**Flying camera carrier for stadium broadcasts**

**Who and why**
- Sports broadcasters want moving overhead shots with a level horizon.
- Our winch crews need the unit that flies on four ropes and aims the camera.
- Volume: 12 a year.

**Must fit**
- Four 3 mm aramid ropes from ground winches, one on each diagonal. They arrive 0 to 50° above level and up to 25° either side of the diagonal.
- Greatest winch pull 1,200 N a rope; rope breaking load 12 kN.
- Two ropes carry an optical fibre each: one for data, one for video.
- Box camera: 90 x 145 x 90 mm, 1.8 kg, two 3/8-16 threads 40 mm apart (ISO 1222).
- B4 lens: 2.05 kg, 216 mm long with its 152 x 108 mm hood, and a support foot.
- 2 kg of accessories.

**Performance**
- Flight at 9 m/s and 4.5 m/s², in wind up to 8 m/s.
- Horizon held while the ropes tip the suspension up to 25° about either level axis, at up to 100°/s.
- Pan without end, at 180°/s.
- Tilt from straight down to 50° above the horizon, at 180°/s.
- Self-powered for 6 hours at a mean 95 W.

**Limits**
- Flying mass 34 kg with everything on board, set by the winches.
- Without ropes it fits a transport space of 600 x 600 x 1,600 mm.

**Environment and service**
- Outdoor use in rain, -10 to 40 °C.
- Energy store exchanged on site without tools.

**Safety**
- It flies over people. No single failure may drop the unit or any part of it.
- If the pilot's link is lost, all drives on board switch off by themselves.

**Design reasoning**

**Load cases**

- Lifting: 34 kg x (9.81 + 4.5) m/s² = 487 N through the suspension.
- Each rope fitting: 1,200 N in service, 12 kN if the rope is to break first.
- Wind: 9 + 8 = 17 m/s gives 173 Pa.

**1. Hang the unit at its balance point**

Ropes tied to the corners of a frame would tip it as it flies. Hung as a pendulum, with the centre of mass 200 mm under the pivot, it would need 34 x 4.5 x 0.2 = 31 N m to stay plumb during acceleration. So the ropes meet at a hub in the middle, and the masses balance about a two-axis gimbal there. Four batteries above (4.24 kg x 495 mm = 2.1 kg m) answer camera and lens below (3.85 kg x 527 mm = 2.0 kg m). The gimbal slides on scaled rails for the final balance, then is clamped.

**2. Go round the hub with a closed frame**

A central mast would run through the hub. One side rail would put its own weight 222 mm off centre. Two rails and two cross beams make a closed frame, 474 x 690 mm, and let the roll axis have a bearing at each side.

The tube is 30 x 30 x 2 mm in 6063-T6. Pan unit and head, about 14.5 kg, load each half of the bottom beam with 104 N. At the cable window that gives 13.4 N m / 1,100 mm³ = 12 MPa. The tube's inside also carries the leads, out of the ropes' way.

**3. Hold the rope by friction**

A clamp alone would have to hold the full pull. Each rope therefore runs 4⅓ times round a 60 mm ring. With friction of 0.15, 1,200 N / e^(0.15 x 27.2) leaves about 20 N for the clamp, with a stopper knot behind it. Between ring and clamp the rope dips by 13 mm; there the fibre is drawn out through the braid and runs straight on above the clamp.

The ring's arm swivels in a link, and the link hinges on the hub, so the fittings are pulled in line. Hub, links and arms are 7075-T6. The arm's eye has 8 x 6 = 48 mm², 25 MPa in service. The rope runs 4.5 mm beside the arm's middle plane, so the perforated arm also bends: at its first hole, 1,200 N x (1.9 mm / 68 mm³ + 1 / 68 mm²) = 51 MPa. At 12 kN that reaches the yield point.

**4. Level with two motors an axis**

The frame stands still while the hub tips, so the drives fight only friction, imbalance and wind. On the hood, 173 Pa x 0.068 m² x 0.53 m = 6.2 N m, and the head's area below takes part of that off. A single larger gearmotor could give the torque, but its gear play would show in the picture. Two of 4.5 N m each give 9 N m rated and lean on each other to take up the play. Each coupling carries 9 N m against a motor's 6.2 N m peak. At 11,000 rpm and 546:1 they reach 121°/s.

The gimbal cross is two lapped 6061 bars, 24 mm wide. Its weakest place is the 8 mm floor of the arm's notch, between the screw holes: 243 N x 25 mm / 160 mm³ = 38 MPa.

**5. Leave the pan axis hollow**

Endless pan needs a slip ring, and a motor on the axis would take its place. The motor stands 84 mm aside and drives by a toothed belt, 24 to 72 teeth. With its 50:1 gear the ratio is 150:1, so 180°/s needs 4,500 of the motor's 5,000 rpm. Rated torque is 6 N m, peak 13 N m. With the head taken as 11 kg at 0.17 m, 6 N m reaches full speed in about 0.2 s, the motor's own inertia left out.

Two 35 x 47 x 7 mm bearings sit 49 mm apart. A ring encoder on the large pulley reads the angle behind gear and belt.

**6. Give the yoke only the height that tilt needs**

From tilt axis to bridge there are 204 mm; the lens reaches 210 mm. It cannot point straight up. Longer legs would allow that, but would lower the camera and upset the balance for a view nobody asked for. Stops allow 120° down and 60° up.

The cradle hangs slightly bottom-heavy, an estimated 1.3 N m with its accessory plate. Accessories on this plate sit above the axis and work against that; counted as if they added to it, 2 kg at 100 mm make 2 N m. The sum of 3.3 N m is within the drive's rated 4 N m; at 4.5 m/s² upwards it rises to 4.8 N m, within the 8 N m peak. Its 6,000 rpm motor and 120:1 gear reach 300°/s.

**7. Power, signals and weather**

- Four 190 Wh V-mount batteries, two in series and two such pairs, give 28.8 V and 760 Wh.
- One power board and three equal servo boards: one for levelling, one for the head, one spare.
- Fibres leave the ropes in slack loops and enter couplers on the rails. Copper leads run inside the tubes, and a loose loop crosses the tilt joint.
- Spun hood, bowl and dome cover batteries and pan unit; foam tape seals the beam notches and the bowl has a drain. Exposed motors are IP65, and the gimbal and tilt bearings are sealed and stainless. A cloth cover protects the camera.

**Making, at 12 a year**

No part repays a mould.

- Milled 6061 or 7075: rope hub, links, arms, posts, clamps, pan housing, cradle, accessory plate. Inside corners keep cutter radii.
- Turned stainless 303: stem, shafts, trunnions, with diameters stepping down for assembly.
- Turned aluminium: rope rings, hub nut, outer pan spacer and the blank of the pan pulley.
- Sawn and milled tube: frame, yoke and battery column. Inserts are milled to each tube lot's measured bore.
- Laser-cut 5052: platform, dome floor, bracket, panel; the controller box is also bent.
- Spun 3003, 2 mm: hood, bowl, dome.
- Powder-printed PA12: two fibre coupler housings, whose slanted pockets are awkward to mill.
- Sewn cloth: rain cover and bands.
- FR4 boards, reflowed: one power board, three servo boards.
- Bought: motors, couplings, bearings, belt, slip ring, encoders, connectors, batteries and mounts.

**Assembly and service**

1. Build the gimbal cross with posts, motors and rail clamps; add hub, links and rope fittings.
2. Build the pan unit on the bottom beams and close the dome.
3. Clamp the rails to the gimbal, then join pan unit and top beam, drawing leads in before each tube closes.
4. Fit the platform with its boards, plug them in the open, and slide the battery column over them.
5. Fit bowl, yoke, cradle with its accessory plate, camera and cover.
6. Fit batteries and hood, and balance in a stand. Ropes and fibres follow on site.

For a battery change, two knurled screws free the hood and a lever frees each battery.

**Check against the brief**

| Target | Verdict |
|---|---|
| Camera, lens, fibres | Met for camera and lens: slots for both camera threads and the lens foot. Each fibre has a coupler and leaves its rope before the clamp: the 8 mm stopper knot would bend it to (8 - 3) / 2 = 2.5 mm radius, and even bend-proof fibre needs 5 mm. Now it bends to 31.5 mm on the ring and 16 mm in its loops. That suits G.657.A1 fibre (10 mm), but ordinary G.652 (30 mm) would need wider loops; which one the ropes carry is to be asked of the buyer |
| 2 kg of accessories | Met: the cradle bars' spare 11 mm holes alone are no mount, so two M10 screws through them hold an 8 mm plate with two slots for 1/4-inch camera screws. 2 kg x 14.3 m/s² = 29 N, 50 mm out, bends it beside the slots with 1,450 N mm / 250 mm³ = 6 MPa. Accessories may reach 190 mm from the tilt axis, to pass under the bridge. They stand outside the rain cover, so what isn't rainproof needs a cover of its own |
| 34 kg | Missed by estimate: 32.1 kg, of which accessory plate and screws are 0.13 kg, and the 2 kg of accessories make 34.1 kg. The unit is 0.1 kg too heavy; this, and what the changes still to come add, must be saved elsewhere. A platform of 5 instead of 6 mm gives 0.16 kg. The finished unit is to be weighed |
| 600 x 600 x 1,600 mm | Met: 490 mm over the clamps, head sweep about 470 mm, 1,405 mm at the lowest lens position |
| Rope pull | Met in the arm at 1,200 N: 51 MPa at its first hole, where 7075-T6 yields at about 500 MPa. Not shown for the 6 mm bolts at the hub: they bend with about 150 MPa when the rope is on its diagonal, but 25° beside it the link also gets 1,200 N x sin 25° x 21 mm = 10.7 N m sideways, and the bolts' steel grade isn't set. At 12 kN the arm is at its yield point and the bolts are past theirs, so whether the rope breaks first is to be tested. The bolts must grow to at least 10 mm, in a steel that yields above 1,500 MPa x (6 / 10)³ = 324 MPa, and more once the sideways load is worked in; hub, links and arms then need larger eyes, and the arms more than their 6 mm of thickness |
| Rope angles with 25° levelling | Missed in combination: the links follow a rope from 0 to 50° above the hub's own plane, and the arms swivel 25° either way. A rope that rises 50° and comes 25° beside its diagonal already asks 53° of its link, a level one there takes its arm to the end of the swivel, and a hub tipped by 25° shifts both ranges further. Links and arms must swing further; how far is to be worked out for rope and hub together, and may cost a larger hub |
| Levelling range and speed | Met for each axis: 30° each way, 121°/s between hub and frame |
| Flight and wind | Lifting at 4.5 m/s² met: 12 MPa in the tube and 38 MPa in the gimbal cross, which yield at about 210 and 270 MPa. Wind to be tested: 6.2 N m on the hood against 9 N m |
| Pan | Met: endless, 180°/s |
| Tilt | Met: 120° down, 60° up, 180°/s |
| 6 h at 95 W | Met at nominal capacity: 760 / 95 = 8 h; to be tested at -10 °C |
| Rain, 40 °C | To be tested: the hood has no vents, so its temperature is reported to the pilot. How hot the batteries get under the black hood in full sun is still to be worked out; it may have to be painted white |
| Exchange without tools | Met |
| No single failure drops anything | Missed: one wire ties the rope rings together and another loops round the cross beam, but frame and head have no second bond. A wire to the head would wind up as it pans. Slack steel wires must tie the frame to the rope rings, the yoke to a catch ring that turns freely under the frame, the cradle to the yoke, and camera, lens and accessories to the cradle; they are to be sized for the jerk of a fall. The catch ring has only 11 mm between dome floor and yoke bridge; whether it fits there, or the yoke must hang lower, is still to be checked |
| Link lost | To be tested: a watchdog on each servo board turns its drives off |

The model that follows still lacks the wires with their catch ring, thicker bolts and arms, and wider swing of links and arms. The carrier will not be released before all three are in and the mass is within 34 kg.

design.py (build123d, millimetres) builds the pieces and their assembly, and ends with product, the parts list, where each made piece names the folder of its shop programs. Its other words: bodies: what moves as one, the first standing still; joins: how the copies of a body hold; joints: a tree, each at 0 in the pose drawn; couples: gears, screws, belts and cables; cables: drawn only; order: each copy with the way it comes from, and how far; show: about six seconds of the product at work; stands: false if it is held, hung or bolted down; mounted: what a wall, door or bench holds; part_of: the larger machine; yearly: how many are made in a year; spec: the ratings, loads, sizes and flows of such a product; drives: what moves each axis; tools: tool points with their payload; tolerances: datums, sizes and fits that matter, by piece. Part 1 of 4:

FILE: design.py
"""Flying dolly of a four-rope stadium camera: rope hub, levelling gimbal, frame with batteries, pan and tilt head."""

import functools
import math

from build123d import *


# ---------------------------------------------------------------- pose
GIMBAL_Z = 729.2  # the four ropes meet here; all other heights count from this point
PAN_ANGLE, TILT_ANGLE = -7, 43
ROPES = [(45, -4, 28), (135, 19, 28), (225, -5, 21), (315, -2, 37)]  # bearing of the hub's lug, swivel, rise
LEVEL_RANGE, TILT_UP, TILT_DOWN, OVERRUN = 30, 60, 120, 2  # the stops lie OVERRUN past each end, and are solid before the lens meets the bridge
RISE_RANGE, SWIVEL_RANGE = 50, 25  # how far the shackles follow the ropes

# ---------------------------------------------------------------- threads and fits
THREAD_PITCH = {3: 0.5, 4: 0.7, 5: 0.8, 6: 1, 12: 1.75}
TAP_DRILL = {3: 2.5, 4: 3.3, 6: 5, 12: 10.2}
CLEARANCE = {3: 3.4, 4: 4.5, 6: 6.6}
COUNTERBORE = {3: (6, 3.3), 4: (8, 4.3)}
LEAD_IN, SLIP, PRESS, END_PLAY = 0.5, 0.04, 0.03, 0.1
BEARING_BORE, BEARING_D, BEARING_W, BEARING_LIP = 10, 22, 6, 19  # 6900-2RS
SEAT_TIGHT, JOURNAL_TIGHT, JOURNAL_PLAY = 0.02, 0.01, 0.02  # N7, m5 and f7; no bearing is tight on both rings
BEARING_SEAT, JOURNAL = BEARING_D - SEAT_TIGHT, BEARING_BORE - JOURNAL_PLAY
SHOULDER_PLAY, IDLER_PLAY = 0.2, 1  # the journals slide in free, and are set with removable retaining compound
PORT_D, PORT_SHANK, PORT_FLANGE, PORT_SCREWS, PORT_NOSE, PORT_PITCH = 16, 6, (20, 34, 2.5), 26, (13, 9), 0.75  # flanged sockets and button

# ---------------------------------------------------------------- rope hub
STEM_D, STEM_FOOT, STEM_FLATS, STEM_FLAT_TOP, STEM_TOP = 26, -15, 20, 12, 55
STEM_SPIGOT, STEM_THREAD, STEM_RELIEF, STEM_RELIEF_W = 14, 12, 9.4, 4
STEM_TAIL, STEM_TIP, STEM_TIP_CHAMFER = 16, -36, 0.5  # the tail meets the pitch buffers
CROSS_PIN_D, CROSS_PIN_L = 5, 24  # keys the stem to its shaft
HUB_DOWEL_D, HUB_DOWEL_L, HUB_DOWEL_AT = 3, 10, 10
HUB_Z, HUB_T, HUB_D, LUG_AT, LUG_W = 15, 14, 28, 28, 10
NUT_D, NUT_H, NUT_FLATS, NUT_FLAT_H = 26, 28, 22, 8
NUT_PIN_D, NUT_PIN_Z = 3, 22  # locks the nut to the stem, which is drilled through the tightened nut
LINK_W, LINK_H, LINK_PIN_AT, LINK_WEB, FORK_PLAY, LINK_PIN_D = 16, 20, 21, (9, 11.5), 0.8, 6
EYE_BUSH_D = 8  # dry bushes in both eyes
FORK_R = 2.6
EYE_D, TERM_T, RING_AT, RING_D, RING_BORE, RING_PCD, RING_SCREWS = 16, 6, (62, 31), 70, 48, 54, 6
TONGUE_T, TERM_ROOT = 6, (13, 20)
TERM_HEEL, TERM_HOLE_D, TERM_HOLES = (56, -3), 6.5, [(26, 0), (35, -1), (44, -2), (53, -4)]
DRUM_D, DRUM_W, DRUM_BORE, DRUM_FLANGE, DRUM_SPIGOT = 60, 16, 44, 2, 3
ROPE_D, ROPE_TURNS, ROPE_LEAVES, ROPE_SHOWN = 3, 4, 150, 800
GRIP_REACH, GRIP_SIZE, GRIP_T, GRIP_SCREWS = 37, 20, 6, 12
GRIP_GAP, GRIP_GROOVE, GRIP_SLOTS, GRIP_SLOT_W, GRIP_SLOT_DEPTH = 0.8, 1, (-5, 0, 5), 2, 1.6
KNOT_D, KNOT_L, SAFETY_WIRE_D = 8, 9, 2
ROPE_R, GRIPPED_Z = (DRUM_D + ROPE_D) / 2, (TERM_T + GRIP_GAP + GRIP_GROOVE) / 2

# ---------------------------------------------------------------- gimbal cross
CROSS_W, CROSS_TOP, CROSS_END_H, CROSS_MID_H, LAP_H, LAP_SCREW_AT = 24, -40, 20, 28, 8, 6
BEAM_HALF, BEAM_TAPER, ARM_HALF, ARM_TAPER = 188, (25, 115), 88, (36, 62)
POST_W, POST_T, POST_LIP, POST_SCREW_AT, POST_BUFFER_R = 30, 10, 3, 6.5, 24
POST_DOWEL_D, POST_DOWEL_L = 3, 10
ENCODER_D, ENCODER_H, ENCODER_ROTOR, ENCODER_EAR, ENCODER_EAR_D, ENCODER_EAR_T = 26, 6, 17, (10, -15), 7, 2
PITCH_POST_AT, PITCH_MOTOR_AT, ROLL_POST_AT, ROLL_MOTOR_AT = 20, 74, 186, 132
SERVO_SIZE, SERVO_L, SERVO_PILOT, SERVO_SCREWS, SERVO_SHAFT, SERVO_SHAFT_L = 26, 74, 14, 17, 6, 24
COUPLING_D, COUPLING_L, COUPLING_GAP, COUPLING_GRIP = 25, 30, 2, 12
SERVO_FLAT, JOURNAL_FLAT = 2.5, 4.2  # from the axis; the couplings' hubs sit on these flats
SHOULDER_D = 13  # bears on a bearing's inner ring only
BUFFER_D, BUFFER_H, TALL_BUFFER_H, BUFFER_M, BUFFER_STUD = 14, 8, 20, 6, 9
PITCH_STOP = math.radians(LEVEL_RANGE + OVERRUN)
PITCH_BUFFER_AT = -(STEM_TIP + STEM_TIP_CHAMFER) * math.sin(PITCH_STOP) + STEM_TAIL / 2 * math.cos(PITCH_STOP) + BUFFER_D / 2
JUNCTION, JUNCTION_AT, JUNCTION_SCREWS = (40, 16, 12), (88, -50), 32

# ---------------------------------------------------------------- frame
TUBE, WALL, TUBE_R = 30, 2, 1.5
RAW_PLAY, PLUG_BEVEL = 0.2, 0.6  # inserts are milled to the measured bore of each lot of tube, and bevelled to clear its corners
PLUG = TUBE - 2 * WALL - RAW_PLAY
RAIL_AT, FRAME_BOTTOM, FRAME_TOP = 222, -278, 412
CORNER_REACH, CORNER_SCREWS, CORNER_SCREW_OUT = 55, (18, 42), 4
CORNER_WAY_H, CORNER_WAY_EDGE, CORNER_WAY_R, CORNER_RELIEF = 18, 1, 16, 11  # cable way round the corner
WINDOW_AT, WINDOW_L, WINDOW_W = 108, 30, 20  # cables leave the beams here
LANE_INSET, INNER_INSET, LANE_PITCH = 4.5, 8.2, 4.4  # cables lie side by side in the tubes
LANES = [(k - 0.65) * LANE_PITCH for k in range(4)]
SOCKET_Z, COUPLER_Z = 165, 242
SC_BODY, SC_FLANGE, SC_SCREWS, SC_PLUG, SC_BOOT = (12.8, 9.3, 27.4), (22, 3), 18, (9, 7.4, 26), (6, 46)  # SC simplex adapter; its plugs and their boots end this far from the flange
COUPLER_LEAN, COUPLER_OUT, COUPLER_PLAY, COUPLER_PILOT = 20, 16, 0.5, 1.7
POD_W, POD_ENDS, POD_BASE, POD_WALL, POD_ROOM, POD_SCREW_X, POD_SCREW_Y = 26, (-17, 70), 4, 2.6, 14, 8.5, (-12, 65)
FIBRE_WINDOW, FIBRE_WINDOW_AT, FIBRE_BEND = (36, 12), 40, 16
SCALE_FROM, SCALE_STEP, SCALE_TICKS, TICK_W, TICK_L, TICK_DEPTH = -70, 10, 15, 1, 10, 0.3
CLAMP_W, CLAMP_H, CLAMP_WALL, CLAMP_WAIST, CLAMP_COLLAR, CLAMP_R = 52, 62, 12, 38, 14, 5.5
CLAMP_GAP, CLAMP_PLATE_T, CLAMP_SCREWS = 0.5, 8, (41, 48)
ROLL_HEAD_D, ROLL_HEAD_FLATS, ROLL_HEAD_H = 20, 15, 3
BAND_Z, BAND_H, BAND_T, BAND_SEAM = 188, 130, 1, 0.4
CORE_L, CORE_WAY, CORE_LAND, CORE_SCREWS = 170, (10, 21), 9, (56, 76)
CORE_FACE_SCREWS = (132, 11)

# ---------------------------------------------------------------- platform, batteries and covers
SHELL_T = 2
HOOD = [(140.5, 0, 0), (140.5, 22, 100), (127, 218, 28), (45, 237, 200), (0, 237, 0)]  # inside: radius, height, rounding
BOWL = [(138, 0, 0), (138, 22, 60), (126, 76, 40), (50, 90, 200), (0, 90, 0)]
DOME = [(132.5, 0, 0), (132.5, 20, 100), (127.5, 94, 15), (45, 124, 200), (0, 124, 0)]
NOTCH_PLAY, SEAM_GAP = 1.8, 0.5
SEAL_T, SEAL_W = 3, 10  # foam tape round the beams, where they enter bowl and dome
HEAD_ROOM = 7  # holes in the top beam for the screw heads of the hood's blocks
BUSH_PLAY, BUSH_BARB, CLINCH_HOLE = 0.2, 0.4, 4.2
BLOCK, BLOCK_R, BLOCK_SCREW_Z, BLOCK_SCREWS = (12, 20, 14), 137, 8, (-6.5, 6)
HOOD_BLOCKS, BOWL_BLOCKS, DOME_BLOCKS = (90, 270), (30, 150, 210, 330), (45, 135, 225, 315)
PLATFORM_D, PLATFORM_T, PLATFORM_WINDOW, PLATFORM_WINDOW_AT, PATCH_HOLE, PATCH_HOLE_AT = 280, 6, (18, 46), 26, 16, (72, -78)
COLUMN, COLUMN_WALL, COLUMN_H = 100, 4, 160
FOOT_H, FOOT_WINDOW, FOOT_SCREWS = 12, (70, 48), (44, 74)
MOUNT, MOUNT_Z, MOUNT_SCREWS = (80, 126, 10), 77, (60, 90)  # V-mount plate
RELEASE, RELEASE_AT = (16, 36, 4), -28  # its release lever stands above the battery
WEDGE, WEDGE_T, LATCH_BARB = (14, 34, 36), 5, 0.6  # V-mount wedge: narrow end, wide end, length
BATTERY = (97, 146, 59)
BOX_W, BOX_DEPTH, BOX_T, BOX_BEND, BOX_TAB, BOX_TAB_FROM, BOX_PLAY = 80, 88, 2, 2, 14, 10, 1
BOX_H, BOX_SCREWS, PANEL_T = COLUMN_H - FOOT_H, (62, 58), 2
BOARD, BOARD_SCREWS, BOARD_R, BOARD_DOWN, STANDOFF_D, STANDOFF_H, BOARD_SPACER = (70, 110, 1.6), (62, 102), 3, 6, 4.2, 10, 25
JACK_WINDOW, SENSOR_WINDOW, BATTERY_WINDOW, LIGHT_D, LIGHTS = (18, 16), (14, 9), (46, 13), 3, (13, 16.5, 20, 23.5)
BOARD_END = BOARD[1] / 2  # plugs at a board's end lie flat, so that their leads need no room in the stack
POWER_PLUGS = {**{f"battery {k}": (x, -BOARD_END) for k, x in enumerate((-16, -8, 8, 16), 1)}, "head": (-22, BOARD_END), "controller": (-8, BOARD_END), "converter": (-24, 0), "button": (12, 0), "switch": (24, 0)}
SERVO_PLUGS = {"motor A": (-18.5, -BOARD_END), "supply": (0, -BOARD_END), "motor B": (18.5, -BOARD_END), "sensor": (-19, BOARD_END)}
PLUG_OUT, PLUG_Z = 10, 4  # how far a mated plug stands out, and how high a flat one lies
PEG_D, PEG_INSET, PEG_PITCH = 3, 4.6, 4.7  # holes for the pegs of the flat Micro-Fit sockets
CONVERTER, CONVERTER_AT, CONVERTER_SCREWS = (60, 90, 28), 72, 64
SENSOR, SENSOR_AT = (44, 44, 16), (-62, 80)

# ---------------------------------------------------------------- pan unit; heights count from the frame's underside
FLOOR_D, FLOOR_T, FLOOR_HOLE, HEAD_BOARD_AT = 264, 4, 41, -77
HOUSING, HOUSING_R, HOUSING_LIP, HOUSING_LIP_D = (64, 76, 59), 6, 3, 42
HOUSING_SCREWS, HOUSING_DOWEL_AT, SPIGOT_R, SPIGOT_TO, SPIGOT_SCREWS = (52, 64), 31, 6.5, 88, (54, 78)
PAN_BORE, PAN_BEARING_D, PAN_BEARING_W, PAN_SPACER_BORE, INNER_SPACER = 35, 47, 7, 42.5, (39, 35.1)  # 6807-2RS
PAN_FLANGE_D, PAN_FLANGE_T, PAN_NECK, PAN_FLANGE_SCREWS = 76, 8, 39, (23, 32)
PAN_SPIGOT, PAN_SPIGOT_H, PAN_SEAT, PAN_THREAD, PAN_THREAD_PITCH, PAN_TOP = 20, 4, 32, 30, 1.5, 91
PAN_SEAT_TO, PAN_RELIEF, PAN_RELIEF_W, KEY, KEY_L, KEY_DEPTH, KEY_Z = 76, 27.6, 3, 4, 12, 2.5, 68
TAB_WASHER, TAB_W, TAB_SLOT_FLOOR = (49, 38, 1.25), 5, 12.4  # MB6
HEAD_PLUG, HEAD_SOCKET, HEAD_NOSE, PAN_WAY = (15.9, 30), (14, 9.8, 16.8), (11, 8), 16  # they mate as the yoke goes on, and the plug passes up through the shaft
PLUG_SCREW_SEAT = 18  # from the axis to where the thread of the plug's set screw begins
DECK_T, DECK_HOLE, DECK_EAR_AT, DECK_EAR_R, DECK_MOTOR_R = 5, 43, 66, 8, 37
BELT_PITCH, BELT_LINE, BELT_BACK, BELT_W, BELT_GROOVE, BELT_SLACK = 5, 0.57, 1.7, 9, (3.2, 2.2), 3  # 425-5M-9; the motor slides in slots to tension it
PULLEY_TEETH, PULLEY_W, PULLEY_HUB_H, PULLEY_BOSS_H = 72, 11, 9, 2
MOTOR_TEETH, MOTOR_FLANGE, MOTOR_HUB, MOTOR_KEY, MOTOR_KEY_DEPTH = 24, (43, 1), (22, 7), 3, 1.8
PAN_MOTOR_AT, PAN_MOTOR_D, PAN_MOTOR_L, PAN_MOTOR_FLANGE, PAN_MOTOR_PILOT, PAN_MOTOR_PCD, PAN_MOTOR_SHAFT = 84, 50, 56, (52, 8), 22, 60, 10
LOCK_NUT_D, LOCK_NUT_H, CODE_RING = 45, 7, (76, 56, 3)
BRACKET, BRACKET_SPACER, READER, READER_AT, READER_SCREWS = (48, 148, 3), 30, (24, 14, 11), 33, 16
READER_GAP = 0.2  # the encoder head's ride height over its ring
SLIP_D, SLIP_L, SLIP_FLANGE, SLIP_PCD, SLIP_ROTOR, SLIP_ROTOR_L = 22, 44, (44, 2.5), 34, 12, 14
SLEEVE_L, SLEEVE_SQUEEZE = 12, 0.6  # a rubber sleeve turns the slip ring's rotor and lets it float
KEYWAY_TO, DOWEL_PLAY = PAN_SEAT / 2 + KEY - KEY_DEPTH + 0.3, 0.05
PAN_JOURNAL, PAN_SLIDE = PAN_BORE + JOURNAL_TIGHT, PAN_BORE - JOURNAL_PLAY
PAN_SPACER_L = HOUSING[2] - HOUSING_LIP - 2 * PAN_BEARING_W
PULLEY_D, MOTOR_PULLEY_D = (teeth * BELT_PITCH / math.pi - 2 * BELT_LINE for teeth in (PULLEY_TEETH, MOTOR_TEETH))
DECK_TOP = HOUSING[2] + DECK_T
PULLEY_Z = HOUSING[2] + PULLEY_HUB_H
PULLEY_TOP = PULLEY_Z + PULLEY_W
READER_Z = DECK_TOP + BRACKET_SPACER - READER[2]
CODE_SEAT_H = READER_Z - READER_GAP - CODE_RING[2] - PULLEY_TOP
MOTOR_TOP = PULLEY_HUB_H + PULLEY_W + MOTOR_FLANGE[1] + MOTOR_HUB[1]
SLIP_TOP = DECK_TOP + BRACKET_SPACER + BRACKET[2]
SLEEVE_Z = SLIP_TOP - SLIP_L - SLIP_ROTOR_L - 1

# ---------------------------------------------------------------- yoke and cradle; in the cradle x is the tilt axis and y the line of sight
BRIDGE_TOP, LEG_AT, LEG_END, TILT_Z, LEG_SOCKET_Z = -293, 172, -542, -527, -484
LEG_PLUG_L, TILT_BUFFER_R = 42, 19
TORQUE_PIN_D, TORQUE_PIN_L, TORQUE_PIN_AT, TILT_COLLAR = 5, 12, (7, 7), (26, 4)  # they carry the tilt torque into the right leg
TRUNNION_D, TRUNNION_FLANGE, TRUNNION_SCREWS, TRUNNION_FLAT = 12, (28, 3), 20, 5.2
SIDE_T, LEFT_SIDE_AT, RIGHT_SIDE_AT, SIDE_BOSS_R, SIDE_CORNER_R = 8, -148, 122, 26, 10
SIDE_HOLE_D, SIDE_HOLES = 12, [(-48, -62), (-48, -42), (-46, -21), (-42, 0), (-40, 22), (-36, 44), (-14, -62), (-26, -40), (-4, -42), (-16, 38)]
BAR_T, BAR_H, BAR_HOLE_D, BAR_PITCH, BAR_HOLES, BAR_SCREWS = 8, 20, 11, 22, 10, 10
BARS = [(-64, -82), (-32, -82), (-35, 78)]
BAR_STEPS = 2  # spare holes raise the two lower bars, to balance the camera in height
BAR_L = RIGHT_SIDE_AT - LEFT_SIDE_AT - 2 * SIDE_T
CAMERA_AT = (RIGHT_SIDE_AT + LEFT_SIDE_AT) / 2
BAR_TAPS = (-4 * BAR_PITCH, -BAR_PITCH, BAR_PITCH, 4 * BAR_PITCH)
ACCESSORY_PLATE, ACCESSORY_SCREW, ACCESSORY_SLOTS, ACCESSORY_SLOT_L = (90, 52, 8), 10, (18, 34), 60  # M10 fits the bar's holes; the slots take 1/4-20 camera screws
PLATE_W, PLATE_T, PLATE_FROM, PLATE_TO, WING_TO, WING, NOSE_W, NOSE_TO = 70, 8, -146, -10, -98, (-125, -78), 30, 122
CAMERA_SCREW_L, CAMERA_THREAD_L = 12.7, 7  # ISO 1222: the screw stands 4.7 out of the plate
CAMERA_SCREW, CAMERA_SCREW_PITCH, CAMERA_SCREWS, SLOT_W, SLOT_TRAVEL = 9.525, 25.4 / 16, (-128, -88), 10, 16  # 3/8-16 camera thread
TILT_CASE_D, TILT_CASE_W, TILT_CASE_PCD, TILT_OUTPUT_D, TILT_MOTOR_D, TILT_MOTOR_L, TILT_MOTOR_DROP = 52, 30, 38, 20, 28, 84, 18
CAMERA, CAMERA_REAR, LENS_AXIS, BAYONET = (90, 145, 90), -151, -18, (48, 8)
LENS, LENS_HOOD = [(64, 0, 30), (74, 30, 95), (84, 95, 145), (95, 145, 170)], (152, 108, 46)
LENS_FOOT, LENS_FOOT_AT, LENS_THREAD_L = (20, 16), 110, 7
INTERFACE, INTERFACE_AT, INTERFACE_SCREWS = (46, 80, 34), (-75, -81), (-112, -92)
CUFF_T, CUFF_W, HOOD_R, MOUTH = 2, 30, 30, (130, 164)
PLATE_Z, LENS_AT = BARS[0][1] + BAR_H / 2, CAMERA_REAR + CAMERA[1]
CLOTH_T, HEM_Z, FOLD_H, FOLD_LENGTH, FOLD_TWIST, TAIL_FOLD, COVER_GAP = 1.5, -56, 4, 62, 2.5, 36, (-82, -12)
COVER = [  # along the lens: place, left, right, top, bottom, fullness left and right
    (-158, -88, 53, 34, -85, 2.8, 6),
    (-146, -101, 55, 36, -88, 2.6, 6),
    (-120, -117, 57, 37, -90, 2.5, 6),
    (-80, -119, 57, 39, -92, 2.5, 5.5),
    (-40, -115, 57, 39, -92, 2.6, 5.5),
    (0, -86, 57, 38, -92, 3.6, 5.5),
    (50, -68, 63, 36, -94, 3.2, 3.6),
    (110, -61, 66, 36, -88, 3.4, 3.4),
    (146, -68, 69, 38, -82, 4.5, 4.5),
    (168, -79, 79, 39, -79, 7, 7),
    (214, -80, 80, 39, -78, 7, 7),
]

UP, DOWN, EAST, WEST, NORTH, SOUTH = (0, 0, 1), (0, 0, -1), (1, 0, 0), (-1, 0, 0), (0, 1, 0), (0, -1, 0)
BOTH = (1, -1)
CENTRED_UP, CENTRED_DOWN = (Align.CENTER, Align.CENTER, Align.MIN), (Align.CENTER, Align.CENTER, Align.MAX)


# ================================================================ features
def polar(r, angle):
    return r * math.cos(math.radians(angle)), r * math.sin(math.radians(angle))


def grid(dx, dy):
    return [(i * dx / 2, j * dy / 2) for i in BOTH for j in BOTH]


def ring(d, count, start=0):
    return [polar(d / 2, start + k * 360 / count) for k in range(count)]


def facing(way, *points):
    """Places at the points, with their z axis along way."""
    return [Plane(origin=p, z_dir=way).location for p in points]


def level(z, points, way=UP):
    return facing(way, *[(x, y, z) for x, y in points])


def axes(origin, x, y):
    return Plane(origin=origin, x_dir=x, z_dir=Vector(x).cross(Vector(y))).location


def rod(d, z0, z1, mode=Mode.ADD):
    with Locations((0, 0, min(z0, z1))):
        Cylinder(d / 2, abs(z1 - z0), align=CENTRED_UP, mode=mode)


def block(xs, ys, zs, mode=Mode.ADD):
    with Locations([(sum(xs) / 2, sum(ys) / 2, sum(zs) / 2)]):
        Box(abs(xs[1] - xs[0]), abs(ys[1] - ys[0]), abs(zs[1] - zs[0]), mode=mode)


def bore(places, d, depth, lead_in=0):
    with Locations(*places):
        Cylinder(d / 2, depth, align=CENTRED_DOWN, mode=Mode.SUBTRACT)
        if lead_in:
            Cone(d / 2, d / 2 + lead_in, lead_in, align=CENTRED_DOWN, mode=Mode.SUBTRACT)


def tapped(places, m, depth):
    """A blind thread, drilled three pitches deeper."""
    bore(places, m, depth)
    bore(places, TAP_DRILL[m], depth + 3 * THREAD_PITCH[m])


def counterbored(places, m, depth):
    bore(places, CLEARANCE[m], depth)
    bore(places, *COUNTERBORE[m])


def rims(part, *circles):
    """The round edges (diameter, z) about the z axis."""
    return [e for e in part.edges().filter_by(GeomType.CIRCLE) for d, z in circles if abs(2 * e.radius - d) < 1e-3 and (e.arc_center - Vector(0, 0, z)).length < 1e-3]


def hull(*circles):
    """The outline that a string takes round circles (x, y, r), given anticlockwise."""
    spans = []
    for (x0, y0, r0), (x1, y1, r1) in zip(circles, circles[1:] + circles[:1]):
        out = math.degrees(math.atan2(y1 - y0, x1 - x0) - math.acos((r0 - r1) / math.hypot(x1 - x0, y1 - y0)))
        spans.append((Vector(x0, y0) + polar(r0, out), Vector(x1, y1) + polar(r1, out), Vector(polar(1, out + 90))))
    with BuildSketch() as outline:
        with BuildLine():
            for (a, b, way), (c, _, _) in zip(spans, spans[1:] + spans[:1]):
                Line(a, b)
                TangentArc(b, c, tangent=way)
        make_face()
    return outline.sketch


def pulley_outline(d, teeth):
    """The section of a 5M pulley."""
    width, depth = BELT_GROOVE
    with BuildSketch() as outline:
        Circle(d / 2)
        with PolarLocations(d / 2, teeth):
            SlotOverall(2 * depth, width, mode=Mode.SUBTRACT)
    return outline.sketch


def bevels(place, x0, x1):
    """Takes the four long edges off an insert that lies along the place's x axis."""
    with BuildSketch(Plane(place * Plane.YZ.offset(x0).location)) as edges:
        with Locations(grid(PLUG, PLUG)):
            RegularPolygon(PLUG_BEVEL, 4)
    extrude(edges.sketch, amount=x1 - x0, mode=Mode.SUBTRACT)


def shell_line(profile):
    """The inside of a spun cover, from its rim to the axis."""
    with BuildLine() as line:
        FilletPolyline(*[p[:2] for p in profile], radius=[p[2] for p in profile[1:-1]])
    return line.wire()


def shell_section(profile):
    with BuildSketch() as inside:
        with BuildLine():
            add(shell_line(profile))
            Polyline(profile[-1][:2], (0, 0), profile[0][:2])
        make_face()
    with BuildSketch(Plane.XZ) as wall:
        add(inside.sketch)
        offset(amount=SHELL_T)
        Rectangle(2 * profile[0][0], 2 * profile[-1][1], align=Align.MIN, mode=Mode.INTERSECT)
        add(inside.sketch, mode=Mode.SUBTRACT)
    return wall.sketch


def stop_angle(radius):
    """How far a buffer and a stop screw's head, both on this radius, are apart when they touch."""
    return 2 * math.degrees(math.asin((BUFFER_D + 7) / 4 / radius))


# ================================================================ hole patterns that two pieces share
GRIP_PLACE = Pos(*RING_AT) * Rot(0, 0, ROPE_LEAVES) * Pos(ROPE_R, -GRIP_REACH) * Rot(0, 0, -90)
GRIP_HOLES = [tuple((GRIP_PLACE * Pos(x, y)).position)[:2] for x, y in grid(GRIP_SCREWS, GRIP_SCREWS)]
RING_HOLES = [(RING_AT[0] + x, RING_AT[1] + y) for x, y in ring(RING_PCD, RING_SCREWS)]
PITCH_POSTS = (PITCH_POST_AT + POST_T / 2, PITCH_MOTOR_AT - POST_T / 2)
ROLL_POSTS = (ROLL_POST_AT - POST_T / 2, ROLL_MOTOR_AT + POST_T / 2)
ENCODER_HOLES = [(s * ENCODER_EAR[0], ENCODER_EAR[1]) for s in BOTH]
PORT_HOLES = [(0, s * PORT_SCREWS / 2) for s in BOTH]
POD_HOLES = [(s * POD_SCREW_X, y) for s in BOTH for y in POD_SCREW_Y]
COUPLER_SEAT, COUPLER_HOLES = Pos(0, 0, COUPLER_OUT) * Rot(90 - COUPLER_LEAN, 0, 0), [(s * SC_SCREWS / 2, 0) for s in BOTH]
ROLL_STOPS = [polar(POST_BUFFER_R, -90 + s * (LEVEL_RANGE + OVERRUN + stop_angle(POST_BUFFER_R))) for s in BOTH]
TILT_STOPS = [polar(TILT_BUFFER_R, 90 + s * (end + OVERRUN + stop_angle(TILT_BUFFER_R))) for s, end in ((1, TILT_DOWN), (-1, TILT_UP))]
CORNER_HOLES = [p for a in CORNER_SCREWS for p in ((-a, CORNER_SCREW_OUT), (CORNER_SCREW_OUT, -a))]
CORE_HOLES = [(s * a, s * side * CORE_LAND) for s in BOTH for a, side in zip(CORE_SCREWS, BOTH)]
FLANGE_HOLES = [p for a in PAN_FLANGE_SCREWS for p in grid(2 * a, 2 * CORE_LAND)]
PLATFORM_HOLES = [(-y, x) for x, y in CORE_HOLES]
SPIGOT_HOLES = [(0, s * a) for s in BOTH for a in SPIGOT_SCREWS]
DECK_DOWELS, DECK_EARS = ([(0, s * a) for s in BOTH] for a in (HOUSING_DOWEL_AT, DECK_EAR_AT))
PAN_MOTOR_HOLES = [(PAN_MOTOR_AT + x, y) for x, y in ring(PAN_MOTOR_PCD, 4, 45)]
READER_HOLES = [(s * READER_SCREWS / 2, READER_AT) for s in BOTH]
SLIP_HOLES = ring(SLIP_PCD, 3, -90)
HEAD_BOARD_HOLES = [(HEAD_BOARD_AT + x, y) for x, y in grid(*BOARD_SCREWS)]
CONVERTER_HOLES = grid(2 * CONVERTER_AT, CONVERTER_SCREWS)
SENSOR_HOLES = [(0, s * (BARS[1][0] - BARS[0][0]) / 2) for s in BOTH]
FRAME_SENSOR_HOLES = [(SENSOR_AT[0] + x, SENSOR_AT[1] + y) for x, y in SENSOR_HOLES]
BOX_BOARD_Z = -BOARD_DOWN - BOARD[1] / 2
BOX_STANDOFFS = [(x, BOX_BOARD_Z + z) for x, z in grid(*BOARD_SCREWS)]
BOX_BACK = COLUMN_WALL + BOX_PLAY - COLUMN / 2
BOARD_LEVELS = [STANDOFF_H + k * (BOARD[2] + BOARD_SPACER) for k in range(3)]
BOX_HOLES = grid(*BOX_SCREWS)
BAR_END_HOLES = [(y, z + s * BAR_SCREWS / 2) for y, z in BARS for s in BOTH]
SPARE_BAR_HOLES = [(y, z + (k + 1.5) * BAR_SCREWS) for y, z in BARS[:2] for k in range(BAR_STEPS)]
PLATE_HOLES = [(x, y) for x in BAR_TAPS[1:3] for y, _ in BARS[:2]]
ACCESSORY_HOLES = [(s * 1.5 * BAR_PITCH, 0) for s in BOTH]
INTERFACE_HOLES = [(INTERFACE_AT[0], y) for y in INTERFACE_SCREWS]


def block_places(profile, angles):
    return [Rot(0, 0, a) * Pos(profile[0][0], 0) for a in angles]


def block_holes(profile, angles):
    return [tuple((p * Pos(BLOCK_SCREWS[0], s * BLOCK_SCREWS[1])).position)[:2] for p in block_places(profile, angles) for s in BOTH]


def rim_places(profile, angles, z):
    """On the outside of a spun cover, where its screws go into the rim blocks."""
    return [p for a in angles for p in facing((*polar(1, a), 0), (*polar(profile[0][0] + SHELL_T, a), z))]


# ================================================================ rope hub
def make_stem():
    seat_top = HUB_Z + HUB_T - 1
    with BuildPart() as stem:
        rod(STEM_TAIL, STEM_TIP, STEM_FOOT)
        rod(STEM_D, STEM_FOOT, HUB_Z)
        rod(STEM_SPIGOT - SLIP, HUB_Z, seat_top)
        rod(STEM_RELIEF, seat_top, seat_top + STEM_RELIEF_W)
        rod(STEM_THREAD, seat_top + STEM_RELIEF_W, STEM_TOP)
        chamfer(rims(stem, (STEM_D, STEM_FOOT), (STEM_THREAD, STEM_TOP)), 1.2)
        chamfer(rims(stem, (STEM_SPIGOT - SLIP, seat_top)), LEAD_IN)
        chamfer(rims(stem, (STEM_TAIL, STEM_TIP)), STEM_TIP_CHAMFER)
        for s in BOTH:
            block((s * STEM_FLATS / 2, s * STEM_D), (-STEM_D, STEM_D), (STEM_FOOT, STEM_FLAT_TOP), Mode.SUBTRACT)
        bore(facing(EAST, (STEM_FLATS / 2, 0, 0)), SHOULDER_D, STEM_FLATS, LEAD_IN)
        bore(facing(NORTH, (0, STEM_D / 2, 0)), CROSS_PIN_D, STEM_D)
        bore(facing(NORTH, (0, STEM_THREAD / 2, HUB_Z + HUB_T + NUT_PIN_Z)), NUT_PIN_D, STEM_THREAD)
        bore(facing(UP, (0, HUB_DOWEL_AT, HUB_Z)), HUB_DOWEL_D, HUB_DOWEL_L / 2 + 2)
    return stem.part


def make_pitch_shaft():
    shoulder, end = PITCH_POST_AT - SHOULDER_PLAY, PITCH_POST_AT + POST_T + COUPLING_GAP + COUPLING_GRIP
    with BuildPart() as shaft:
        rod(JOURNAL, -end, end)
        rod(SHOULDER_D - SLIP, -shoulder, shoulder)
        chamfer(rims(shaft, (JOURNAL, end), (JOURNAL, -end)), LEAD_IN)
        bore(facing(NORTH, (0, SHOULDER_D / 2, 0)), CROSS_PIN_D, SHOULDER_D)
        for s in BOTH:
            block((JOURNAL_FLAT, JOURNAL), (-JOURNAL, JOURNAL), (s * (end - COUPLING_GRIP - 1), s * end), Mode.SUBTRACT)
    return shaft.part


LUG_EYES = [*facing(NORTH, *[(s * LUG_AT, LUG_W / 2, HUB_T / 2) for s in BOTH]), *facing(EAST, *[(LUG_W / 2, s * LUG_AT, HUB_T / 2) for s in BOTH])]


def make_rope_hub():
    """Its four lugs stand on edge, so that the links hinge up into the ropes' line."""
    with BuildPart() as hub:
        with BuildSketch() as star:
            Circle(HUB_D / 2)
            for angle in (0, 90):
                Rectangle(2 * LUG_AT + HUB_T, LUG_W, rotation=angle)
            fillet([v for v in star.vertices() if abs(math.hypot(v.X, v.Y) - HUB_D / 2) < 1e-3], 3.5)
        extrude(amount=HUB_T)
        for side in (Plane.XZ, Plane.YZ):
            with BuildSketch(side):
                with Locations((0, HUB_T / 2)):
                    SlotCenterToCenter(2 * LUG_AT, HUB_T)
            extrude(amount=2 * LUG_AT, both=True, mode=Mode.INTERSECT)
        bore(level(0, [(0, 0)], DOWN), STEM_SPIGOT, HUB_T, LEAD_IN)
        bore(LUG_EYES, EYE_BUSH_D, LUG_W, LEAD_IN)
        bore(level(0, [polar(HUB_DOWEL_AT, 45)], DOWN), HUB_DOWEL_D + 0.1, HUB_T)
    return hub.part


def make_hub_nut():
    with BuildPart() as nut:
        rod(NUT_D, 0, NUT_H)
        chamfer(rims(nut, (NUT_D, 0), (NUT_D, NUT_H)), 1)
        rod(STEM_THREAD, 0, NUT_H, Mode.SUBTRACT)
        for s in BOTH:
            block((s * NUT_FLATS / 2, s * NUT_D), (-NUT_D, NUT_D), (NUT_H - NUT_FLAT_H, NUT_H), Mode.SUBTRACT)
        bore(facing(EAST, (NUT_FLATS / 2, 0, NUT_PIN_Z)), NUT_PIN_D, NUT_FLATS)
    return nut.part


def make_rope_link():
    """A double shackle, loose on both bolts: it hinges on the hub's lug, and the termination swivels in it."""
    nose = LINK_PIN_AT + LINK_H / 2
    with BuildPart() as link:
        with BuildSketch():
            Circle(LINK_W / 2)
            Rectangle(nose, LINK_W, align=(Align.MIN, Align.CENTER))
        extrude(amount=LINK_H / 2, both=True)
        with BuildSketch(Plane.XZ):
            with Locations((LINK_PIN_AT, 0)):
                Circle(LINK_H / 2)
                Rectangle(nose + LINK_W, LINK_H, align=(Align.MAX, Align.CENTER))
        extrude(amount=LINK_W, both=True, mode=Mode.INTERSECT)
        with BuildSketch(Plane.XZ):
            with Locations((LINK_WEB[0], 0)):
                RectangleRounded(nose, LUG_W + FORK_PLAY, FORK_R, align=(Align.MAX, Align.CENTER))
        extrude(amount=LINK_W, both=True, mode=Mode.SUBTRACT)
        with BuildSketch():
            with Locations((LINK_WEB[1], 0)):
                RectangleRounded(nose, TONGUE_T + FORK_PLAY, FORK_R, align=(Align.MIN, Align.CENTER))
        extrude(amount=LINK_H, both=True, mode=Mode.SUBTRACT)
        bore(facing(UP, (0, 0, LINK_H / 2)), LINK_PIN_D, LINK_H, LEAD_IN)
        bore(facing(NORTH, (LINK_PIN_AT, LINK_W / 2, 0)), LINK_PIN_D, LINK_W, LEAD_IN)
    return link.part


def make_termination():
    """Tongue, perforated arm, ring and the tab of the rope clamp; the rope pulls along +x."""
    r = EYE_D / 2
    with BuildPart() as plate:
        with BuildSketch() as outline:
            add(hull((TERM_ROOT[1] + 2, 0, r), (*TERM_HEEL, r + 2), (RING_AT[0], RING_AT[1] / 3, r)))
            with Locations(RING_AT):
                Circle(RING_D / 2)
            with Locations(GRIP_PLACE * Pos(-GRIP_SIZE / 2, 0)):
                RectangleRounded(2 * GRIP_SIZE, GRIP_SIZE, 3)
            with Locations((TERM_ROOT[0], 0)):
                Rectangle(EYE_D, EYE_D, align=(Align.MIN, Align.CENTER))
                Rectangle(TERM_ROOT[0] + r, TONGUE_T, align=(Align.MAX, Align.CENTER))
            offset(amount=4.5)
            offset(amount=-4.5)
        extrude(amount=r, both=True)
        with BuildSketch(Plane.XZ):
            Circle(r)
            Rectangle(TERM_ROOT[1], EYE_D, align=(Align.MIN, Align.CENTER))
            Rectangle(2 * RING_D, TERM_T, align=(Align.MIN, Align.CENTER))
        extrude(amount=2 * RING_D, both=True, mode=Mode.INTERSECT)
        bore(level(TERM_T / 2, [RING_AT]), RING_BORE, TERM_T, LEAD_IN)
        bore(facing(SOUTH, (0, -TONGUE_T / 2, 0)), EYE_BUSH_D, TONGUE_T, LEAD_IN)
        bore(level(TERM_T / 2, TERM_HOLES), TERM_HOLE_D, TERM_T)
        bore(level(TERM_T / 2, RING_HOLES), CLEARANCE[3], TERM_T)
        bore(level(TERM_T / 2, GRIP_HOLES), 3, TERM_T)
    return plate.part


def make_rope_ring():
    top = DRUM_W + DRUM_FLANGE
    with BuildPart() as drum:
        rod(RING_BORE - SLIP, -DRUM_SPIGOT, 0)
        rod(DRUM_D, 0, DRUM_W)
        rod(RING_D, DRUM_W, top)
        rod(DRUM_BORE, -DRUM_SPIGOT, top, Mode.SUBTRACT)
        chamfer(rims(drum, (RING_BORE - SLIP, -DRUM_SPIGOT), (RING_D, DRUM_W), (RING_D, top), (DRUM_BORE, top), (DRUM_BORE, -DRUM_SPIGOT)), LEAD_IN)
        tapped(level(0, ring(RING_PCD, RING_SCREWS), DOWN), 3, 7.5)
    return drum.part


def make_rope_clamp():
    """It stands clear of the termination, so that the screws' whole force is on the rope; the ribs between the cross slots bite."""
    with BuildPart() as clamp:
        with BuildSketch():
            RectangleRounded(GRIP_SIZE, GRIP_SIZE, 3)
        extrude(amount=GRIP_T)
        block((-GRIP_SIZE, GRIP_SIZE), (-ROPE_D / 2, ROPE_D / 2), (0, GRIP_GROOVE), Mode.SUBTRACT)
        with BuildSketch():
            with Locations([(x, 0) for x in GRIP_SLOTS]):
                SlotOverall(2 * ROPE_D, GRIP_SLOT_W, rotation=90)
        extrude(amount=GRIP_SLOT_DEPTH, mode=Mode.SUBTRACT)
        bore(level(GRIP_T, grid(GRIP_SCREWS, GRIP_SCREWS)), CLEARANCE[3], GRIP_T)
    return clamp.part


# ================================================================ gimbal cross
def cross_outline(half, taper):
    side = [(half, 0), (half, -CROSS_END_H), (taper[1], -CROSS_END_H), (taper[0], -CROSS_MID_H)]
    with BuildSketch(Plane.XZ) as outline:
        Polygon(*[(-x, z) for x, z in side], *side[::-1], align=None)
    return outline.sketch


def make_cross_beam():
    """Runs from rail to rail and lies in the cross arm's notch."""
    with BuildPart() as beam:
        extrude(cross_outline(BEAM_HALF, BEAM_TAPER), amount=CROSS_W / 2, both=True)
        block([s * (CROSS_W + 0.1) / 2 for s in BOTH], (-CROSS_W, CROSS_W), (-CROSS_MID_H, LAP_H - CROSS_MID_H), Mode.SUBTRACT)
        bore(level(0, [p for a in ROLL_POSTS for p in grid(2 * a, 2 * POST_SCREW_AT)]), CLEARANCE[4], CROSS_MID_H)
        bore(level(0, [(s * ROLL_POSTS[0], 0) for s in BOTH]), POST_DOWEL_D, POST_DOWEL_L / 2 + 2)
        tapped(level(0, [(s * PITCH_BUFFER_AT, 0) for s in BOTH]), BUFFER_M, BUFFER_STUD + 2)
        tapped(level(LAP_H - CROSS_MID_H, [(s * LAP_SCREW_AT, 0) for s in BOTH], DOWN), 4, 10)
        tapped(facing(SOUTH, *[(JUNCTION_AT[0] + s * JUNCTION_SCREWS / 2, -CROSS_W / 2, JUNCTION_AT[1] - CROSS_TOP) for s in BOTH]), 3, 7)
    return beam.part


def make_cross_arm():
    with BuildPart() as arm:
        extrude(cross_outline(ARM_HALF, ARM_TAPER), amount=CROSS_W / 2, both=True)
        block([s * (CROSS_W + 0.1) / 2 for s in BOTH], (-CROSS_W, CROSS_W), (LAP_H - CROSS_MID_H, 0), Mode.SUBTRACT)
        bore(level(0, [p for a in PITCH_POSTS for p in grid(2 * a, 2 * POST_SCREW_AT)] + [(0, s * LAP_SCREW_AT) for s in BOTH]), CLEARANCE[4], CROSS_MID_H)
        bore(level(0, [(s * PITCH_POSTS[0], 0) for s in BOTH]), POST_DOWEL_D, POST_DOWEL_L / 2 + 2)
    return arm.part


def post_foot():
    """The foot straddles the beam, which keeps all posts of one axis in line."""
    block([s * (CROSS_W + 0.1) / 2 for s in BOTH], (CROSS_TOP - POST_LIP, CROSS_TOP), (-POST_T, 0), Mode.SUBTRACT)
    tapped(facing(SOUTH, *[(s * POST_SCREW_AT, CROSS_TOP, -POST_T / 2) for s in BOTH]), 4, 11.5)


def make_bearing_post():
    with BuildPart() as post:
        with BuildSketch():
            Circle(POST_W / 2)
            Rectangle(POST_W, POST_LIP - CROSS_TOP, align=(Align.CENTER, Align.MAX))
        extrude(amount=-POST_T)
        post_foot()
        bore([Location()], BEARING_SEAT, BEARING_W, LEAD_IN)
        bore([Location()], BEARING_LIP, POST_T)
        bore([Pos(0, -POST_BUFFER_R)], BUFFER_M, POST_T)
        bore(level(0, ENCODER_HOLES), 3, POST_T)
        bore(facing(SOUTH, (0, CROSS_TOP, -POST_T / 2)), POST_DOWEL_D + DOWEL_PLAY, POST_DOWEL_L / 2 + 2)
    return post.part


def make_motor_post():
    with BuildPart() as post:
        with BuildSketch() as outline:
            with Locations((0, POST_W / 2)):
                Rectangle(POST_W, POST_W / 2 + POST_LIP - CROSS_TOP, align=(Align.CENTER, Align.MAX))
            fillet(outline.vertices().group_by(Axis.Y)[-1], 4)
        extrude(amount=-POST_T)
        post_foot()
        bore([Location()], SERVO_PILOT, POST_T, LEAD_IN)
        counterbored(level(-POST_T, grid(SERVO_SCREWS, SERVO_SCREWS), DOWN), 3, POST_T)
    return post.part


# ================================================================ rail clamps
def clamp_outline():
    with BuildSketch() as outline:
        RectangleRounded(CLAMP_W, CLAMP_H, 2)
        with Locations([(s * (CLAMP_WAIST / 2 + CLAMP_W / 2), 0) for s in BOTH]):
            RectangleRounded(CLAMP_W, CLAMP_H - 2 * CLAMP_COLLAR, CLAMP_R, mode=Mode.SUBTRACT)
    return outline.sketch


def make_rail_clamp():
    """The rail lies on z = 0 and stands proud of the cheeks, so that the plate squeezes it."""
    cheek = TUBE - CLAMP_GAP
    with BuildPart() as clamp:
        with BuildSketch():
            RectangleRounded(CLAMP_W, CLAMP_H, 2)
        extrude(amount=-CLAMP_WALL)
        extrude(clamp_outline(), amount=cheek)
        block([s * (TUBE + 0.2) / 2 for s in BOTH], (-CLAMP_H, CLAMP_H), (0, TUBE), Mode.SUBTRACT)
        with BuildSketch():
            RectangleRounded(ROLL_HEAD_FLATS + 0.06, ROLL_HEAD_D + 6, 3.5)
        extrude(amount=-ROLL_HEAD_H - END_PLAY, mode=Mode.SUBTRACT)
        bore([Pos(0, 0, -ROLL_HEAD_H - END_PLAY)], SHOULDER_D, CLAMP_WALL, LEAD_IN)
        tapped(level(cheek, grid(*CLAMP_SCREWS)), 4, 10)
        tapped(level(-CLAMP_WALL, ROLL_STOPS, DOWN), 4, 7.5)
    return clamp.part


def make_clamp_plate():
    with BuildPart() as plate:
        extrude(clamp_outline(), amount=CLAMP_PLATE_T)
        counterbored(level(CLAMP_PLATE_T, grid(*CLAMP_SCREWS)), 4, CLAMP_PLATE_T)
    return plate.part


def make_roll_trunnion():
    """The flats of its head take the levelling torque; the rail keeps it in."""
    under_head = RAIL_AT - TUBE / 2 - ROLL_HEAD_H - END_PLAY
    shoulder = under_head - ROLL_POST_AT - SHOULDER_PLAY
    end = under_head - ROLL_POST_AT + POST_T + COUPLING_GAP + COUPLING_GRIP
    with BuildPart() as pin:
        rod(ROLL_HEAD_D, -ROLL_HEAD_H, 0)
        rod(SHOULDER_D + PRESS, 0, CLAMP_WALL - ROLL_HEAD_H - END_PLAY)
        rod(SHOULDER_D - SLIP, 0, shoulder)
        rod(JOURNAL, shoulder, end)
        chamfer(rims(pin, (JOURNAL, end), (ROLL_HEAD_D, -ROLL_HEAD_H)), LEAD_IN)
        chamfer(rims(pin, (SHOULDER_D - SLIP, shoulder)), 0.3)
        for s in BOTH:
            block((s * ROLL_HEAD_FLATS / 2, s * ROLL_HEAD_D), (-ROLL_HEAD_D, ROLL_HEAD_D), (-ROLL_HEAD_H, 0), Mode.SUBTRACT)
        block((-JOURNAL, JOURNAL), (-JOURNAL, -JOURNAL_FLAT), (end - COUPLING_GRIP - 1, end), Mode.SUBTRACT)
    return pin.part


# ================================================================ tubes; x runs along them and +y points out of the frame
def tube_section():
    with BuildSketch(Plane.YZ) as section:
        RectangleRounded(TUBE, TUBE, TUBE_R)
        Rectangle(TUBE - 2 * WALL, TUBE - 2 * WALL, mode=Mode.SUBTRACT)
    return section.sketch


def tube(x0, x1, pointed):
    """A pointed end is the mitre inside and the corner's chamfer outside; it gets the holes for a corner block."""
    extrude(Pos(x0, 0, 0) * tube_section(), amount=x1 - x0, dir=EAST)
    for tip, s in ((x, 1 if x == x1 else -1) for x in pointed):
        with BuildSketch() as waste:
            Polygon(*[(tip, 0), (tip - s * TUBE, -TUBE), (tip + s, -TUBE), (tip + s, TUBE), (tip - s * TUBE, TUBE)][::s], align=None)
        extrude(waste.sketch, amount=TUBE, both=True, mode=Mode.SUBTRACT)
        bore(level(TUBE / 2, [(tip - s * a, CORNER_SCREW_OUT) for a in CORNER_SCREWS]), CLEARANCE[4], TUBE)


def cable_window(x, size=(WINDOW_L, WINDOW_W), r=6):
    with BuildSketch(Plane.XZ) as window:
        with Locations((x, 0)):
            RectangleRounded(*size, r)
    extrude(window.sketch, amount=TUBE, mode=Mode.SUBTRACT)


def across(points, y=TUBE / 2):
    """Places on a tube's outer (or inner) wall, for holes given along and across it."""
    return facing(NORTH if y > 0 else SOUTH, *[(a, y, -b) for a, b in points])


def make_rail():
    bottom, top = FRAME_BOTTOM + TUBE / 2, FRAME_TOP - TUBE / 2
    with BuildPart() as rail:
        tube(bottom, top, (bottom, top))
        bore(across([(SOCKET_Z, 0)], -TUBE / 2), PORT_D, WALL)
        bore(across([(SOCKET_Z + y, x) for x, y in PORT_HOLES] + [(COUPLER_Z + y, x) for x, y in POD_HOLES], -TUBE / 2), 3, WALL)
        cable_window(COUPLER_Z + FIBRE_WINDOW_AT, FIBRE_WINDOW, 4.5)
        with BuildSketch(Plane.XZ.offset(-TUBE / 2)):  # the balance scale
            with Locations([(SCALE_FROM + k * SCALE_STEP, 0) for k in range(SCALE_TICKS)]):
                SlotOverall(TICK_L, TICK_W, rotation=90)
        extrude(amount=TICK_DEPTH, mode=Mode.SUBTRACT)
    return rail.part


def make_top_beam():
    with BuildPart() as beam:
        tube(-RAIL_AT, RAIL_AT, (-RAIL_AT, RAIL_AT))
        bore(across(CORE_HOLES), CLEARANCE[4], WALL)
        bore(across([(y, x) for x, y in block_holes(HOOD, HOOD_BLOCKS)]), HEAD_ROOM, WALL)
        for s in BOTH:
            cable_window(s * WINDOW_AT)
    return beam.part


def make_bottom_beam():
    with BuildPart() as beam:
        tube(HOUSING[1] / 2 + SPIGOT_R, RAIL_AT, (RAIL_AT,))
        bore(across([(a, 0) for a in SPIGOT_SCREWS]), CLEARANCE[4], TUBE)
        cable_window(WINDOW_AT)
    return beam.part


def make_yoke_bridge():
    with BuildPart() as bridge:
        tube(-LEG_AT, LEG_AT, (-LEG_AT, LEG_AT))
        bore(across(CORE_HOLES + FLANGE_HOLES), CLEARANCE[4], TUBE)
        bore(across([(0, 0)]), PAN_SPIGOT + 0.5, WALL)
        bore(level(TUBE / 2, grid(*CORE_FACE_SCREWS)), CLEARANCE[4], TUBE)
    return bridge.part


def leg():
    top = BRIDGE_TOP - TUBE / 2 - TILT_Z
    tube(LEG_END - TILT_Z, top, (top,))
    bore(across([(0, 0)]), TRUNNION_D + 0.5, TUBE)
    bore(across([(s * TRUNNION_SCREWS / 2, 0) for s in BOTH]), CLEARANCE[3], WALL)


def make_right_leg():
    with BuildPart() as right:
        leg()
        bore(across([TORQUE_PIN_AT]), TORQUE_PIN_D + 0.5, WALL)
        bore(facing(DOWN, (LEG_SOCKET_Z - TILT_Z, 0, -TUBE / 2)), PORT_D, WALL)
        bore(level(-TUBE / 2, [(LEG_SOCKET_Z - TILT_Z + y, x) for x, y in PORT_HOLES], DOWN), 3, WALL)
    return right.part


def make_left_leg():
    with BuildPart() as left:
        leg()
        bore(across([(TILT_BUFFER_R, 0)], -TUBE / 2), CLEARANCE[BUFFER_M], WALL)
    return left.part

def make_corner_block():
    h = PLUG / 2
    with BuildPart() as corner:
        with BuildSketch() as outline:
            Polygon((-CORNER_REACH, -h), (-h, -h), (-h, -CORNER_REACH), (h, -CORNER_REACH), (h, -h), (-h, h), (-CORNER_REACH, h), align=None)
            chamfer([v for v in outline.vertices() if min(v.X, v.Y) < 1 - CORNER_REACH], 1)
            with Locations((-h - 3.5, -h - 3.5)):
                Circle(CORNER_RELIEF / 2, mode=Mode.SUBTRACT)
        extrude(amount=h, both=True)
        with BuildSketch(Plane.XY.offset(h)):
            with Locations((-CORNER_WAY_EDGE, -CORNER_WAY_EDGE)):
                RectangleRounded(2 * CORNER_REACH, 2 * CORNER_REACH, CORNER_WAY_R, align=Align.MAX)
        extrude(amount=-CORNER_WAY_H, mode=Mode.SUBTRACT)
        for turn in (0, 90):
            bevels(Rot(0, 0, turn), -CORNER_REACH, -h)
        tapped(level(h, CORNER_HOLES) + level(-h, CORNER_HOLES, DOWN), 4, 9.5)
        bore(level(h, CORNER_HOLES), TAP_DRILL[4], PLUG)
    return corner.part


def make_beam_core():
    """Fills the tube where the platform or the pan shaft is screwed on."""
    h = PLUG / 2
    with BuildPart() as core:
        with BuildSketch() as outline:
            Rectangle(CORE_L, PLUG)
            chamfer(outline.vertices(), 1)
        extrude(amount=h, both=True)
        bevels(Location(), -CORE_L / 2, CORE_L / 2)
        block((-CORE_L, CORE_L), [s * CORE_WAY[0] / 2 for s in BOTH], (h - CORE_WAY[1], h), Mode.SUBTRACT)
        bore([Pos(0, 0, h)], PAN_SPIGOT, PAN_SPIGOT_H, LEAD_IN)
        bore(level(h, FLANGE_HOLES), CLEARANCE[4], PLUG)
        tapped(level(h, CORE_HOLES) + level(-h, CORE_HOLES, DOWN), 4, 11.5)
        bore(facing(NORTH, *[(x, h, z) for x, z in grid(*CORE_FACE_SCREWS)]), 4, PLUG)
    return core.part


def make_coupler_housing():
    """Holds an SC adapter aslant on the rail, so that the inner plug points through the rail's window; two screws free adapter and plug together."""
    high, length = (SC_BODY[1] + COUPLER_PLAY) / 2, 2 * POD_ENDS[1]
    with BuildPart() as pod:
        with BuildSketch(Plane(COUPLER_SEAT)):
            with Locations((0, high + POD_WALL)):
                Rectangle(POD_W, length, align=(Align.CENTER, Align.MAX))
        extrude(amount=-length)
        split(bisect_by=Plane.XY)
        with BuildSketch():
            with Locations((0, sum(POD_ENDS) / 2)):
                RectangleRounded(POD_W, POD_ENDS[1] - POD_ENDS[0], 3)
        extrude(amount=POD_BASE)
        with BuildSketch(Plane(COUPLER_SEAT).offset(-POD_WALL)):
            with Locations((0, high)):
                Rectangle(POD_ROOM, length, align=(Align.CENTER, Align.MAX))
        extrude(amount=-length, mode=Mode.SUBTRACT)
        with BuildSketch(Plane(COUPLER_SEAT)):
            Rectangle(SC_BODY[0] + COUPLER_PLAY, 2 * high)
        extrude(amount=-POD_WALL, mode=Mode.SUBTRACT)
        bore([COUPLER_SEAT * Pos(*p) for p in COUPLER_HOLES], COUPLER_PILOT, 9)
        bore(level(POD_BASE, POD_HOLES), CLEARANCE[3], POD_BASE)
    return pod.part


def make_white_band():
    with BuildPart() as band:
        with BuildSketch():
            RectangleRounded(TUBE + 2 * BAND_T, 2 * RAIL_AT + TUBE + 2 * BAND_T, TUBE_R + BAND_T)
            RectangleRounded(TUBE, 2 * RAIL_AT + TUBE, TUBE_R, mode=Mode.SUBTRACT)
            Rectangle(TUBE, BAND_SEAM, align=(Align.MAX, Align.CENTER), mode=Mode.SUBTRACT)
        extrude(amount=BAND_H)
    return band.part


# ================================================================ platform and covers
def make_platform():
    with BuildPart() as plate:
        with BuildSketch():
            Circle(PLATFORM_D / 2)
            with Locations([(s * PLATFORM_WINDOW_AT, 0) for s in BOTH]):
                RectangleRounded(*PLATFORM_WINDOW, 6, mode=Mode.SUBTRACT)
        extrude(amount=PLATFORM_T)
        bore(level(PLATFORM_T, [PATCH_HOLE_AT]), PATCH_HOLE, PLATFORM_T)
        bore(level(PLATFORM_T, PLATFORM_HOLES + grid(*FOOT_SCREWS) + CONVERTER_HOLES), CLEARANCE[4], PLATFORM_T)
        bore(level(PLATFORM_T, block_holes(HOOD, HOOD_BLOCKS) + block_holes(BOWL, BOWL_BLOCKS)), CLEARANCE[3], PLATFORM_T)
        bore(level(PLATFORM_T, FRAME_SENSOR_HOLES), 4, PLATFORM_T)
    return plate.part


def make_rim_block():
    with BuildPart() as lug:
        with BuildSketch():
            Rectangle(*BLOCK[:2], align=(Align.MAX, Align.CENTER))
            with Locations((-BLOCK_R, 0)):
                Circle(BLOCK_R, mode=Mode.INTERSECT)
        extrude(amount=BLOCK[2])
        bore(facing(EAST, (0, 0, BLOCK_SCREW_Z)), 4, BLOCK[0])
        tapped(level(0, [(BLOCK_SCREWS[0], s * BLOCK_SCREWS[1]) for s in BOTH], DOWN), 3, 8)
    return lug.part


def beam_notches(depth):
    block([s * (TUBE / 2 + NOTCH_PLAY) for s in BOTH], (-RAIL_AT, RAIL_AT), (0, depth + NOTCH_PLAY), Mode.SUBTRACT)


HOOD_SCREWS = rim_places(HOOD, HOOD_BLOCKS, PLATFORM_T + BLOCK_SCREW_Z)
BOWL_SCREWS = rim_places(BOWL, BOWL_BLOCKS, BLOCK_SCREW_Z - SEAM_GAP)
BOWL_DRAIN = Pos(0, 0, BOWL[-1][1] + SHELL_T)
DOME_SCREWS = rim_places(DOME, DOME_BLOCKS, FLOOR_T + BLOCK_SCREW_Z)


def make_hood():
    with BuildPart() as hood:
        revolve(shell_section(HOOD), Axis.Z)
        bore(HOOD_SCREWS, CLEARANCE[4], 2 * SHELL_T)
    return hood.part


def make_bowl():
    with BuildPart() as bowl:
        revolve(shell_section(BOWL), Axis.Z)
        beam_notches(TUBE - SEAM_GAP)
        bore([*BOWL_SCREWS, BOWL_DRAIN], CLEARANCE[4], 2 * SHELL_T)
    return bowl.part


def make_dome():
    with BuildPart() as dome:
        revolve(shell_section(DOME), Axis.Z)
        beam_notches(FLOOR_T + TUBE)
        bore(DOME_SCREWS, CLEARANCE[4], 2 * SHELL_T)
    return dome.part


COLUMN_FACES = [Rot(0, 0, a) * axes((0, -COLUMN / 2, 0), EAST, UP) for a in (0, 90, 180, 270)]
